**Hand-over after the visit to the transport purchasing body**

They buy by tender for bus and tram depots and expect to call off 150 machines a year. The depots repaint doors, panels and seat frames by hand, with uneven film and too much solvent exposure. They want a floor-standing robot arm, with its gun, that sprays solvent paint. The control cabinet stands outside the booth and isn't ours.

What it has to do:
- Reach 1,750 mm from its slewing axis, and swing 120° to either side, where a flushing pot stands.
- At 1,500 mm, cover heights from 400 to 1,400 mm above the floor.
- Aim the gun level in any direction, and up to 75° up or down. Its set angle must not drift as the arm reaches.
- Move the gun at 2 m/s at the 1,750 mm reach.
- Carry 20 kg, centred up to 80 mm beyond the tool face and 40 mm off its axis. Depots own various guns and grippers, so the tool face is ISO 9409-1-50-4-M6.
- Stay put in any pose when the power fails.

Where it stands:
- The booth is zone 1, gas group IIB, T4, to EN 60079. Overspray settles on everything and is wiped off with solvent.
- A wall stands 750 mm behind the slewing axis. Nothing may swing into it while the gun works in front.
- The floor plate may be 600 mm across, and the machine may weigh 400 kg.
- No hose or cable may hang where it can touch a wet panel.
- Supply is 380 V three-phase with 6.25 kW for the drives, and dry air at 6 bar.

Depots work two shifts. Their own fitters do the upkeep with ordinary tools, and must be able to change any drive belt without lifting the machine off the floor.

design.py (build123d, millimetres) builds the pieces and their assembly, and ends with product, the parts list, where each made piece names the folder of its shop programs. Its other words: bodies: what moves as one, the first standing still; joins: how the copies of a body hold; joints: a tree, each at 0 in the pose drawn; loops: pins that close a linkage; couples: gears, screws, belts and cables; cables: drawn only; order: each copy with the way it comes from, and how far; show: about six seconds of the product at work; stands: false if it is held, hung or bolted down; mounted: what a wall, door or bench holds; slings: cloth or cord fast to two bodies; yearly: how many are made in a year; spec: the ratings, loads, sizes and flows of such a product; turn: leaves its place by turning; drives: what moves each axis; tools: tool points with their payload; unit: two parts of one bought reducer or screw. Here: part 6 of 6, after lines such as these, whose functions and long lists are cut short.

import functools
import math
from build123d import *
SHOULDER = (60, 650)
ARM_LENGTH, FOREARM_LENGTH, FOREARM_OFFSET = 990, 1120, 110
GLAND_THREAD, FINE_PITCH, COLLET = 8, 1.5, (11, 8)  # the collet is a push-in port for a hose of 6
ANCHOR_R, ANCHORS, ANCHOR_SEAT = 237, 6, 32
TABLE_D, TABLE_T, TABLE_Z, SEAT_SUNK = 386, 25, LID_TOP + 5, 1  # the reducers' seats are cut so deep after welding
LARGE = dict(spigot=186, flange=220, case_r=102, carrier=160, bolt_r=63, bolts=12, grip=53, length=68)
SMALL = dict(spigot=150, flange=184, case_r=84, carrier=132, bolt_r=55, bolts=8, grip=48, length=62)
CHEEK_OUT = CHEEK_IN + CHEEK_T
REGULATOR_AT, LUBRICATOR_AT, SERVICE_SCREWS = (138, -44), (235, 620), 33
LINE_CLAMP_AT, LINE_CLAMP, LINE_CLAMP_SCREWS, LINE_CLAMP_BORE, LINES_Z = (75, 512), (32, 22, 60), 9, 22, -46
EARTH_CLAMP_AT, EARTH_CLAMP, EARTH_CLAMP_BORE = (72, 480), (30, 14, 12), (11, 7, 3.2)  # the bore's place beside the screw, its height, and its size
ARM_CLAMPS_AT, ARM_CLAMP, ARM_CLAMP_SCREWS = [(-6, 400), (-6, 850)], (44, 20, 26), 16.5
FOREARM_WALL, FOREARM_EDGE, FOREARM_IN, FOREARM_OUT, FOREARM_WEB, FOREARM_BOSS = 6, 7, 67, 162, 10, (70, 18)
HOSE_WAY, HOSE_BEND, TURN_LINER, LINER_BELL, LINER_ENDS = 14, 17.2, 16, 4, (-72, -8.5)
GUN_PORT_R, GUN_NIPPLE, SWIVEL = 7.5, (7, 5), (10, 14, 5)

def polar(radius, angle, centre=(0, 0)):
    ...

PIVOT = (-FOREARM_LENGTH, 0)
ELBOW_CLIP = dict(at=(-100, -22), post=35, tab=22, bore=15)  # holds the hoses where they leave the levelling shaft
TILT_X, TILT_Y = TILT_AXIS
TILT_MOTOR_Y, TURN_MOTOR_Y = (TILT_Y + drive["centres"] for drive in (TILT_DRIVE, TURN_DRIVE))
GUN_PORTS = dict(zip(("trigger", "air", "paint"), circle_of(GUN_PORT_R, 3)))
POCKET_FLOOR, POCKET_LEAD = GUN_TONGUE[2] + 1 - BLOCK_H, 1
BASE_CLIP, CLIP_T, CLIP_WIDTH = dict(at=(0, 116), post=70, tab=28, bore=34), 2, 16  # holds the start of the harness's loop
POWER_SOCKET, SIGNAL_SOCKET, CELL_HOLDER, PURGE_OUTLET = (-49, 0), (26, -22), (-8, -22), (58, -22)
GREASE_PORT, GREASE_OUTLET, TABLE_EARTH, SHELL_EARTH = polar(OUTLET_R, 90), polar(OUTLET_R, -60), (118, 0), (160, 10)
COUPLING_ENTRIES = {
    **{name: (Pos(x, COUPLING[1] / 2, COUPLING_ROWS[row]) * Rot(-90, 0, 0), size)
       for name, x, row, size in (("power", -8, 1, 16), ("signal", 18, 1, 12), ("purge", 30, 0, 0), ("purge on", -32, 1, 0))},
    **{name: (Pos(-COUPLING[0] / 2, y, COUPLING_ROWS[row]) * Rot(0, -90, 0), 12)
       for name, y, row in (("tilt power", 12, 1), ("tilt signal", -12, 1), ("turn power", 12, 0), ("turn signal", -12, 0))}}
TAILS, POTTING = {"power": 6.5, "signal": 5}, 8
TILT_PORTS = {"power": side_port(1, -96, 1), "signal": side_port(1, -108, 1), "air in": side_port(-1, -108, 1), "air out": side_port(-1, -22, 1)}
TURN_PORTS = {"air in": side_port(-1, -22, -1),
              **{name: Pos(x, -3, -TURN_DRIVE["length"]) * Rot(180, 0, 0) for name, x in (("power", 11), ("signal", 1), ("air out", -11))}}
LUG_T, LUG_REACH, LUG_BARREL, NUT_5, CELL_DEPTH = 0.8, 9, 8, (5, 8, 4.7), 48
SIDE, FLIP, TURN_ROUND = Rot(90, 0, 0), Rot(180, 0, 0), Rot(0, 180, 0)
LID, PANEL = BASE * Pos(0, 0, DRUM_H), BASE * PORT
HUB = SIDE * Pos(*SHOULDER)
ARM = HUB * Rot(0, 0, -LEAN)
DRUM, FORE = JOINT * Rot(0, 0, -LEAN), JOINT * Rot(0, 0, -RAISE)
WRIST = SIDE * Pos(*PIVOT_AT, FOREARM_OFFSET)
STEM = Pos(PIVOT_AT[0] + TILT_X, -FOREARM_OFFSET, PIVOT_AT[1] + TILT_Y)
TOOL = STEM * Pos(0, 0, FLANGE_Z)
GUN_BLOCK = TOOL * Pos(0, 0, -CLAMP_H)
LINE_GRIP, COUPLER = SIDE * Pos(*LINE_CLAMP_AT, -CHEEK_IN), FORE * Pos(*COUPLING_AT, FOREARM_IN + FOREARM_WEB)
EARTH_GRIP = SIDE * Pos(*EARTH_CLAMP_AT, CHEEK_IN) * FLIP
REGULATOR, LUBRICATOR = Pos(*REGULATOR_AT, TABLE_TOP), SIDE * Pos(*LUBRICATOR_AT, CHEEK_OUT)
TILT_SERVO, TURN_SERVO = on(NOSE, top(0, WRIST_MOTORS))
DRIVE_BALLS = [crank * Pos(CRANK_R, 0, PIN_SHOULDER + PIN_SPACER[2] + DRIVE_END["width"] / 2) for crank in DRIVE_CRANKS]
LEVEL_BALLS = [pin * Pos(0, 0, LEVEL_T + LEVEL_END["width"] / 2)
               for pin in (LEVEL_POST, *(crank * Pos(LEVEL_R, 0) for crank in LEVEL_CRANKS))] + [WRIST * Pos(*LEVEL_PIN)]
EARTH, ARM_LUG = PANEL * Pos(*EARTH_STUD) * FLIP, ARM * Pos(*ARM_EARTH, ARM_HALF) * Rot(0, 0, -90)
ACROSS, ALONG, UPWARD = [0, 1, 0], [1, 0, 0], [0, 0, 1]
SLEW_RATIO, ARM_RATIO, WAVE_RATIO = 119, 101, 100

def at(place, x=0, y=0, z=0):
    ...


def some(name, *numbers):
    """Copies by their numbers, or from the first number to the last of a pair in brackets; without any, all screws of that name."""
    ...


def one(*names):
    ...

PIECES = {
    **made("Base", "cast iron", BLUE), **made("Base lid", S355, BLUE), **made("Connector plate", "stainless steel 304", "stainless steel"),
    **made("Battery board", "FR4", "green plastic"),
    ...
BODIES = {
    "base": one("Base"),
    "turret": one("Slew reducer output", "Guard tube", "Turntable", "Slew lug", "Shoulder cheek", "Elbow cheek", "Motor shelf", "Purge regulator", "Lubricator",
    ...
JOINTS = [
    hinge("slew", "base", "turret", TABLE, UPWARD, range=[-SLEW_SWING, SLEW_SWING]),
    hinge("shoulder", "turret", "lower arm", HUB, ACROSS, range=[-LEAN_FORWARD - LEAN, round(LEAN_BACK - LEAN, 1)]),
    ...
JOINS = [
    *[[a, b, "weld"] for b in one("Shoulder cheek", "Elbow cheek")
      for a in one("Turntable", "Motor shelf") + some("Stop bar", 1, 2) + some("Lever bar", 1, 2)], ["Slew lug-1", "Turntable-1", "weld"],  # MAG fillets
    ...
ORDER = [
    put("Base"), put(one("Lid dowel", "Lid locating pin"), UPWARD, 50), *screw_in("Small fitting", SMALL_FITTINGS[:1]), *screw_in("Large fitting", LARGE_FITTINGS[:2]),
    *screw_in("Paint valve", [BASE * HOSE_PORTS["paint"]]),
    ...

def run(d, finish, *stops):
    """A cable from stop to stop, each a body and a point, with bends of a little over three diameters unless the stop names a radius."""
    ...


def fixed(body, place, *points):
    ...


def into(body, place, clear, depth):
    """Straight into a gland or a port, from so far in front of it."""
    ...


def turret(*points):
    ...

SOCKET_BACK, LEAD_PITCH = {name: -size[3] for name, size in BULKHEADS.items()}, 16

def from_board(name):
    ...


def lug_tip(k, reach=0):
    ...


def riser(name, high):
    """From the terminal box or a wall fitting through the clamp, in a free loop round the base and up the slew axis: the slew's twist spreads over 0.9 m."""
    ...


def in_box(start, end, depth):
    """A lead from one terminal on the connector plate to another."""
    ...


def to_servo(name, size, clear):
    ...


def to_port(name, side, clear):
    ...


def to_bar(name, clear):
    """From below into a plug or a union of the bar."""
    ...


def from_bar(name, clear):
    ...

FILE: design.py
# Where each line lies in the levelling shaft and in the forearm's clamp; across the forearm and above the wrist's pivot; and in the turn axis's liner
IN_ARM = {"power": (0, 6), "signal": (7, 2), "purge": (6, -5), "paint": (-7, 2), "air": (-6, -4), "trigger": (-1, -1), "purge back": (0, -7)}
IN_CLAMP = {"paint": (3.8, -1.6), "air": (-2.2, -3.6), "trigger": (3, 4), "purge back": (-2.6, 3.2)}
LANES = {"tilt power": (26, 22), "tilt signal": (26, 14), "turn power": (11, 16), "turn signal": (1, 16), "purge back": (-11, 16), "purge on": (-26, 14),
         "paint": (-24, 26), "air": (-30.1, 26), "trigger": (-27, 21.8)}
IN_LINER = {"paint": (-2, -3.05), "air": (-2, 3.05), "trigger": (2.2, 0)}
LAY, LAY_STEPS, WRIST_DROP = 120, 4, -54  # the bundle is laid with a twist between the lower arm's clamps


def up_arm(name, low, high):
    """Through the cheek's clamp, past the shoulder's axis, through the lower arm's two clamps and through the levelling shaft's liners."""
    (across, first), (_, last) = ARM_CLAMPS_AT
    lay = [at(Rot(0, 0, LAY * (k / LAY_STEPS - 1)), *IN_ARM[name])[:2] for k in range(LAY_STEPS + 1)]
    (x, y), (top_x, top_y), span = lay[0], lay[-1], last - first - 2 * ARM_CLAMP[1]
    return [*fixed("turret", SIDE, *[(LINE_CLAMP_AT[0] + x, level, LINES_Z - y) for level in (low, LINE_CLAMP_AT[1] + 25)]), ("turret", at(HUB, x + 2, -70, LINES_Z - y)),
            *fixed("lower arm", ARM, (across + x, 70, LINES_Z - y),
                   *[(across + u, first + ARM_CLAMP[1] + span * k / LAY_STEPS, LINES_Z - v) for k, (u, v) in enumerate(lay)],
                   (across + top_x, last + ARM_CLAMP[1], LINES_Z - top_y), (top_x, ARM_LENGTH - 60, LINES_Z - top_y), (top_x, ARM_LENGTH + top_y, LINES_Z - top_y)),
            ("forearm", at(DRUM, top_x, top_y, FOREARM_IN + FOREARM_WEB + high))]


def to_coupling(name, clear):
    place, size = COUPLING_ENTRIES[name]
    return into("forearm", COUPLER * place, clear, GLAND_THREAD if size else -0.5)


def along_forearm(name, drop):
    """Under the levelling rod, and over the wrist's pivot."""
    across, height = LANES[name]
    beam = FOREARM_OFFSET + across - math.copysign(5, across) * (abs(across) > 20)
    return [("forearm", at(FORE, -280, height - drop, beam), 100),
            *fixed("forearm", FORE, (-900, height - 1, beam), (PIVOT[0] + 70, height - 8, FOREARM_OFFSET + across)), ("wrist", at(WRIST, 4, height, across))]


def past_coupling(name):
    y, z = IN_CLAMP[name]
    high = ELBOW_CLIP["post"] + CLIP_T + ELBOW_CLIP["bore"] / 2 + z
    return [*from_bar(name, 30), *up_arm(name, 470, high), *fixed("forearm", FORE, *[(x, y, FOREARM_IN + FOREARM_WEB + high) for x in (-70, -130)]), *along_forearm(name, 12)]


def to_wrist_servo(servo, port, clear):
    place = servo * (TILT_PORTS if servo is TILT_SERVO else TURN_PORTS)[port]
    return into("wrist", place, clear, -POTTING if port in TAILS else -0.5)


def tail(axis, kind):
    """A wrist servo's potted cable, back to the line coupling."""
    name, servo = f"{axis} {kind}", TILT_SERVO if axis == "tilt" else TURN_SERVO
    rise = LANES[name][1] - TILT_MOTOR_Y - TILT_PORTS[kind].position.Y
    return [*to_coupling(name, 34)[::-1], *along_forearm(name, 30), *to_wrist_servo(servo, kind, rise if axis == "tilt" else 20)]


def to_gun(name):
    """Beside the wrist's servos, down the rear cheek, through the hose guide and the liner, to a fitting that swivels with the hose."""
    (across, height), (x, y), port = LANES[name], IN_LINER[name], GUN_PORTS[name]
    drop = WRIST_DROP + x
    return [*past_coupling(name), *fixed("wrist", WRIST, (drop, height, across), (drop, -48, across), (drop, -88, -y)),
            ("wrist", at(WRIST, drop, TILT_Y - x, -y), HOSE_BEND + 4 + x), ("stem", at(STEM, x, y, -x), HOSE_BEND - x), ("gun", at(TOOL, x, y, 2)),
            *fixed("gun", GUN_BLOCK, (*port, SWIVEL[1] + 4), (*port, 3))]


def from_lubricator(x, *points):
    start = (LUBRICATOR_AT[0] + x, LUBRICATOR_AT[1] - 22, CHEEK_OUT + 34)
    return fixed("turret", SIDE, start, (start[0], points[0][1], start[2]), *points)


def grease_nipple(size, angle, z):
    return *polar(size["flange"] / 2, angle, SHOULDER), z


POWER, SIGNAL, EARTHING, AIR, PAINT, GREASE = "orange plastic", "grey plastic", "green-yellow plastic", "blue plastic", "white plastic", "black plastic"
HOSES = {"paint": (6, PAINT), "air": (6, AIR), "trigger": (4, AIR), "purge back": (6, AIR)}
# The cabinet holds the fuses, the drives, the safety relay and the stop button, which cuts all five drives and drops the brakes.
# A hot motor or a loss of purge flow or pressure does the same; the purge outlet's two switches have an Ex i lead of their own to the cabinet.
# Rails from the cabinet, 8 kVA: 380 V phases, 13 A at most, for each main motor; 230 V phases for the wrist motors, 1.6 and 0.9 A, at peak 5.6 and 2.8 A;
# 24 V, 4 A, brakes; 5 V, 1 A, encoders. The power socket's 26 poles: 15 phases, earth, five brakes, three thermistors, and a return for each of the last two kinds.
# Power socket -> one 10 mm cable each (phases and earth of 1.5 mm2, brake, thermistor) to the slew, shoulder and elbow servos.
# Power socket -> 9 mm cable, 12 x 0.5 mm2 -> arm connector -> line coupling -> a potted 6.5 mm cable each (phases, earth, brake pair) to the tilt and the turn servo.
# Signal socket and cell holder -> battery board, which limits the cell's current -> one 6 mm cable each to the three main encoders.
# Battery board -> 6 mm cable -> arm connector -> line coupling -> a potted, shielded 5 mm cable each (5 V, ground, cell, data pair) to the tilt and the turn encoder.
# Earth: power socket -> stud on the connector plate -> turntable -> lower arm, and turntable -> the stud of each shell. The earth cores bond the line coupling
# and with it the forearm, and the wrist servos and with them the wrist; paint is masked under each of them.
# Paint valve and wall fittings -> union bar -> gun, in static-dissipative hose: paint (6 x 4; 300 ml/min of 60 mPa s lose 2.5 bar), atomising air (300 l/min from 6 bar),
# and the air that opens its needle. Their valves are the paint supply's.
# Purge, 17 l/min in one chain of 6 x 4 hose: fitting -> regulator -> shoulder, slew and elbow servos -> line coupling -> tilt servo -> turn servo -> terminal box
# -> outlet valve. Its switches stand last, so a leak or a kink anywhere stops the robot. The cabinet switches on after three minutes of at least 12 l/min,
# nine changes of the 4 l in these rooms. Every terminal and winding lies in one of them; the four connectors outside them are flameproof.
# The lubricator feeds the three cycloidal reducers, whose spent grease leaves through a relief valve into a cup; all other bearings and gears are sealed for life.
# To change the slew belt: flush the paint line and lock its valve shut, which lets off the pressure. Then undo the three terminal lids, the union bar's plugs and hoses, the regulator's hose and one earth lug, and pass the belt over their ends.
CABLES = [
    run(10, POWER, *riser("slew power", 250), *to_servo("slew", 16, 58)), run(6, SIGNAL, *riser("slew signal", 274), *to_servo("slew", 12, 48)),
    run(10, POWER, *riser("shoulder power", 286), *turret((126, 56, 224)), *to_servo("shoulder", 16, 59)),
    run(6, SIGNAL, *riser("shoulder signal", 276), *turret((110, 72, 224)), *to_servo("shoulder", 12, 59)),
    run(10, POWER, *riser("elbow power", 262), *to_servo("elbow", 16, 47)), run(6, SIGNAL, *riser("elbow signal", 256), *to_servo("elbow", 12, 40)),
    run(9, POWER, *riser("wrist power", 272), *to_bar("power", 29)), run(6, SIGNAL, *riser("wrist signal", 284), *to_bar("signal", 20)),
    run(9, POWER, *from_bar("power", 14), *up_arm("power", 478, 52), *to_coupling("power", 34)),
    run(6, SIGNAL, *from_bar("signal", 56), *up_arm("signal", 482, 52), *to_coupling("signal", 32)),
    *[run(d, POWER if kind == "power" else SIGNAL, *tail(axis, kind)) for axis in ("tilt", "turn") for kind, d in TAILS.items()],
    run(2.5, POWER, *in_box((*CELL_HOLDER, SOCKET_BACK["Cell holder"]), from_board("cell"), 58)),
    run(6, SIGNAL, *in_box((*SIGNAL_SOCKET, SOCKET_BACK["Signal socket"]), from_board("cabinet"), 50)),
    run(4, EARTHING, *in_box((*POWER_SOCKET, SOCKET_BACK["Power socket"]), at(PANEL.inverse(), *lug_tip(0)), 58)),
    run(4, EARTHING, *riser("earth", 256), *turret(lug_tip(2, 44), lug_tip(2))),
    run(3, EARTHING, *turret(lug_tip(3), lug_tip(3, 80)), *fixed("turret", SIDE, (104, 296, 76)),
        *fixed("turret", EARTH_GRIP, *[(EARTH_CLAMP_BORE[0], y, EARTH_CLAMP_BORE[1]) for y in (120, -36)]),
        *fixed("lower arm", ARM_LUG, (70, 0, 18), (LUG_REACH, 0, 18), (LUG_REACH, 0, LUG_BARREL))),
    *[run(3, EARTHING, *turret(lug_tip(k), lug_tip(k, 14), (270, y, 215), lug_tip(k + 2, 20), lug_tip(k + 2))) for k, y in ((5, -20), (6, 30))],
    *[run(*HOSES[name], *riser(name, high), *to_bar(name, 24)) for name, high in (("paint", 300), ("air", 312), ("trigger", 320), ("purge back", 326))],
    *[run(*HOSES[name], *to_gun(name)) for name in GUN_PORTS],
    run(6, AIR, *riser("purge", 260), *turret((70, -40, 252)), *fixed("turret", REGULATOR, (-46, 0, 36), (-24, 0, 36))),
    run(6, AIR, *fixed("turret", REGULATOR, (24, 0, 36), (118, 0, 36)), *to_port("shoulder", -1, 35)),
    run(6, AIR, *to_port("shoulder", 1, 30)[::-1], *to_port("slew", -1, 40)), run(6, AIR, *to_port("slew", 1, 40)[::-1], *to_port("elbow", -1, 39)),
    run(6, AIR, *to_port("elbow", 1, 44)[::-1], *turret((60, -70, 470)), *up_arm("purge", 478, 45), *to_coupling("purge", 26)),
    run(6, AIR, *to_coupling("purge on", 30)[::-1], *along_forearm("purge on", 30), *to_wrist_servo(TILT_SERVO, "air in", 40)),
    run(6, AIR, *to_wrist_servo(TILT_SERVO, "air out", 20)[::-1], *to_wrist_servo(TURN_SERVO, "air in", 20)),
    run(6, AIR, *past_coupling("purge back"), *to_wrist_servo(TURN_SERVO, "air out", 20)),
    run(4, GREASE, *from_lubricator(6, (-30, 245, 140), (-30, 245, -GREASE_PORT[1]), (GREASE_PORT[0], 245, -GREASE_PORT[1]), (GREASE_PORT[0], TABLE_Z, -GREASE_PORT[1]))),
    run(4, GREASE, *from_lubricator(-4, (-34, 251, 140), (-34, 251, -124), (74, 330, -124), (74, 500, -116), grease_nipple(LARGE, -83, -116))),
    run(4, GREASE, *from_lubricator(-14, (160, 566, 116), grease_nipple(SMALL, -40, 116))),
]

product = {
    "name": "Five-axis spray-painting robot arm",
    "yearly": 150,
    "pieces": PIECES,
    "bodies": BODIES,
    "joins": JOINS,
    "joints": JOINTS,
    "loops": [{"between": ["drive rod", "forearm"], "at": at(DRIVE_BALLS[1]), "axis": ACROSS},
              {"between": ["lower level rod", "bell crank"], "at": at(LEVEL_BALLS[1]), "axis": ACROSS},
              {"between": ["upper level rod", "wrist"], "at": at(LEVEL_BALLS[3]), "axis": ACROSS}],
    "couples": [
        {"follows": "slew input", "drive": "slew", "ratio": -SLEW_RATIO - 1, "between": one("Slew reducer input", "Slew reducer output"), "unit": True},
        {"follows": "shoulder input", "drive": "shoulder", "ratio": -ARM_RATIO, "between": one("Shoulder reducer input", "Shoulder reducer output"),
         "unit": True},
        {"follows": "elbow input", "drive": "elbow crank", "ratio": -ARM_RATIO, "between": one("Elbow reducer input", "Elbow reducer output"), "unit": True},
        {"follows": "slew rotor", "drive": "slew input", "between": ["Motor pulley 22-1", "Reducer pulley-1"], "belt": "Slew belt-1"},
        {"follows": "shoulder rotor", "drive": "shoulder input", "between": ["Motor pulley 35-1", "Reducer pulley-2"], "belt": "Shoulder belt-1"},
        {"follows": "elbow rotor", "drive": "elbow input", "between": ["Motor pulley 22-2", "Reducer pulley-3"], "belt": "Elbow belt-1"},
        {"follows": "tilt input", "drive": "tilt", "ratio": -WAVE_RATIO, "between": one("Tilt wave generator", "Tilt flexspline"), "unit": True},
        {"follows": "tilt rotor", "drive": "tilt input", "between": one("Tilt drive pulley", "Tilt reducer pulley"), "belt": "Tilt belt-1"},
        {"follows": "turn input", "drive": "turn", "ratio": -WAVE_RATIO, "between": one("Turn wave generator", "Turn flexspline"), "unit": True},
        {"follows": "turn shaft", "drive": "turn input", "ratio": -1, "between": one("Turn pinion", "Turn gear")},
        {"follows": "turn rotor", "drive": "turn shaft", "between": one("Turn drive pulley", "Turn shaft pulley"), "belt": "Turn belt-1"},
    ],
    "slings": [[name, "turret", "lower arm"] for name in one("Front bellows", "Rear bellows")],
    # At 250 degrees a second the wrist servos turn at 5,200 and 4,200 of their 6,000 rpm at most
    "drives": [
        {"joint": "slew", "by": one("Servo 130", "Servo 130 rotor"), "rated": 690, "peak": 1900, "speed": 75, "brake": True},
        {"joint": "shoulder", "by": one("Servo 180", "Servo 180 rotor"), "rated": 1200, "peak": 2200, "speed": 75, "brake": True},
        {"joint": "elbow crank", "by": ["Servo 130-2", "Servo 130 rotor-2"], "rated": 580, "peak": 850, "speed": 100, "brake": True},
        {"joint": "tilt", "by": one("Tilt servo", "Tilt servo rotor"), "rated": 34, "peak": 57, "speed": 250, "brake": True},
        {"joint": "turn", "by": one("Turn servo", "Turn servo rotor"), "rated": 16, "peak": 37, "speed": 250, "brake": True, "with": "tilt"},
    ],
    # The payload's centre may lie up to 80 beyond the flange and 40 off its axis
    "tools": [{"on": "Tool flange-1", "at": at(TOOL), "payload_kg": 20}],
    "cables": CABLES,
    "order": ORDER,
    "stands": False,
    "mounted": one("Base") + some("Anchor bolt", (1, ANCHORS)),
    "show": [
        {"move": {"slew": -35, "shoulder": -40, "elbow crank": -10, "turn": -55}, "seconds": 1.3},
        {"move": {"slew": 35, "turn": -125}, "seconds": 1.2},
        {"move": {"shoulder": -55, "elbow crank": -40, "tilt": 45}, "seconds": 0.7},
        {"move": {"slew": -35, "turn": -55, "tilt": -45}, "seconds": 1.2},
        {"move": {"shoulder": -30, "elbow crank": -45, "turn": 60, "tilt": 50}, "seconds": 0.9},
        {"move": {"slew": 0, "shoulder": 0, "elbow crank": 0, "turn": 0, "tilt": 0}, "seconds": 1.2},
    ],
    "spec": {"grams": 330000, "volts": 380, "watts": 6250,
             "flows": [{"of": name, "bar": 6, "in": at(GUN_BLOCK, *GUN_PORTS[name], 2), "out": at(GUN_BLOCK, *GUN_PORTS[name], POCKET_FLOOR + 1), "bore": 3}
                       for name in ("paint", "air")]},
}
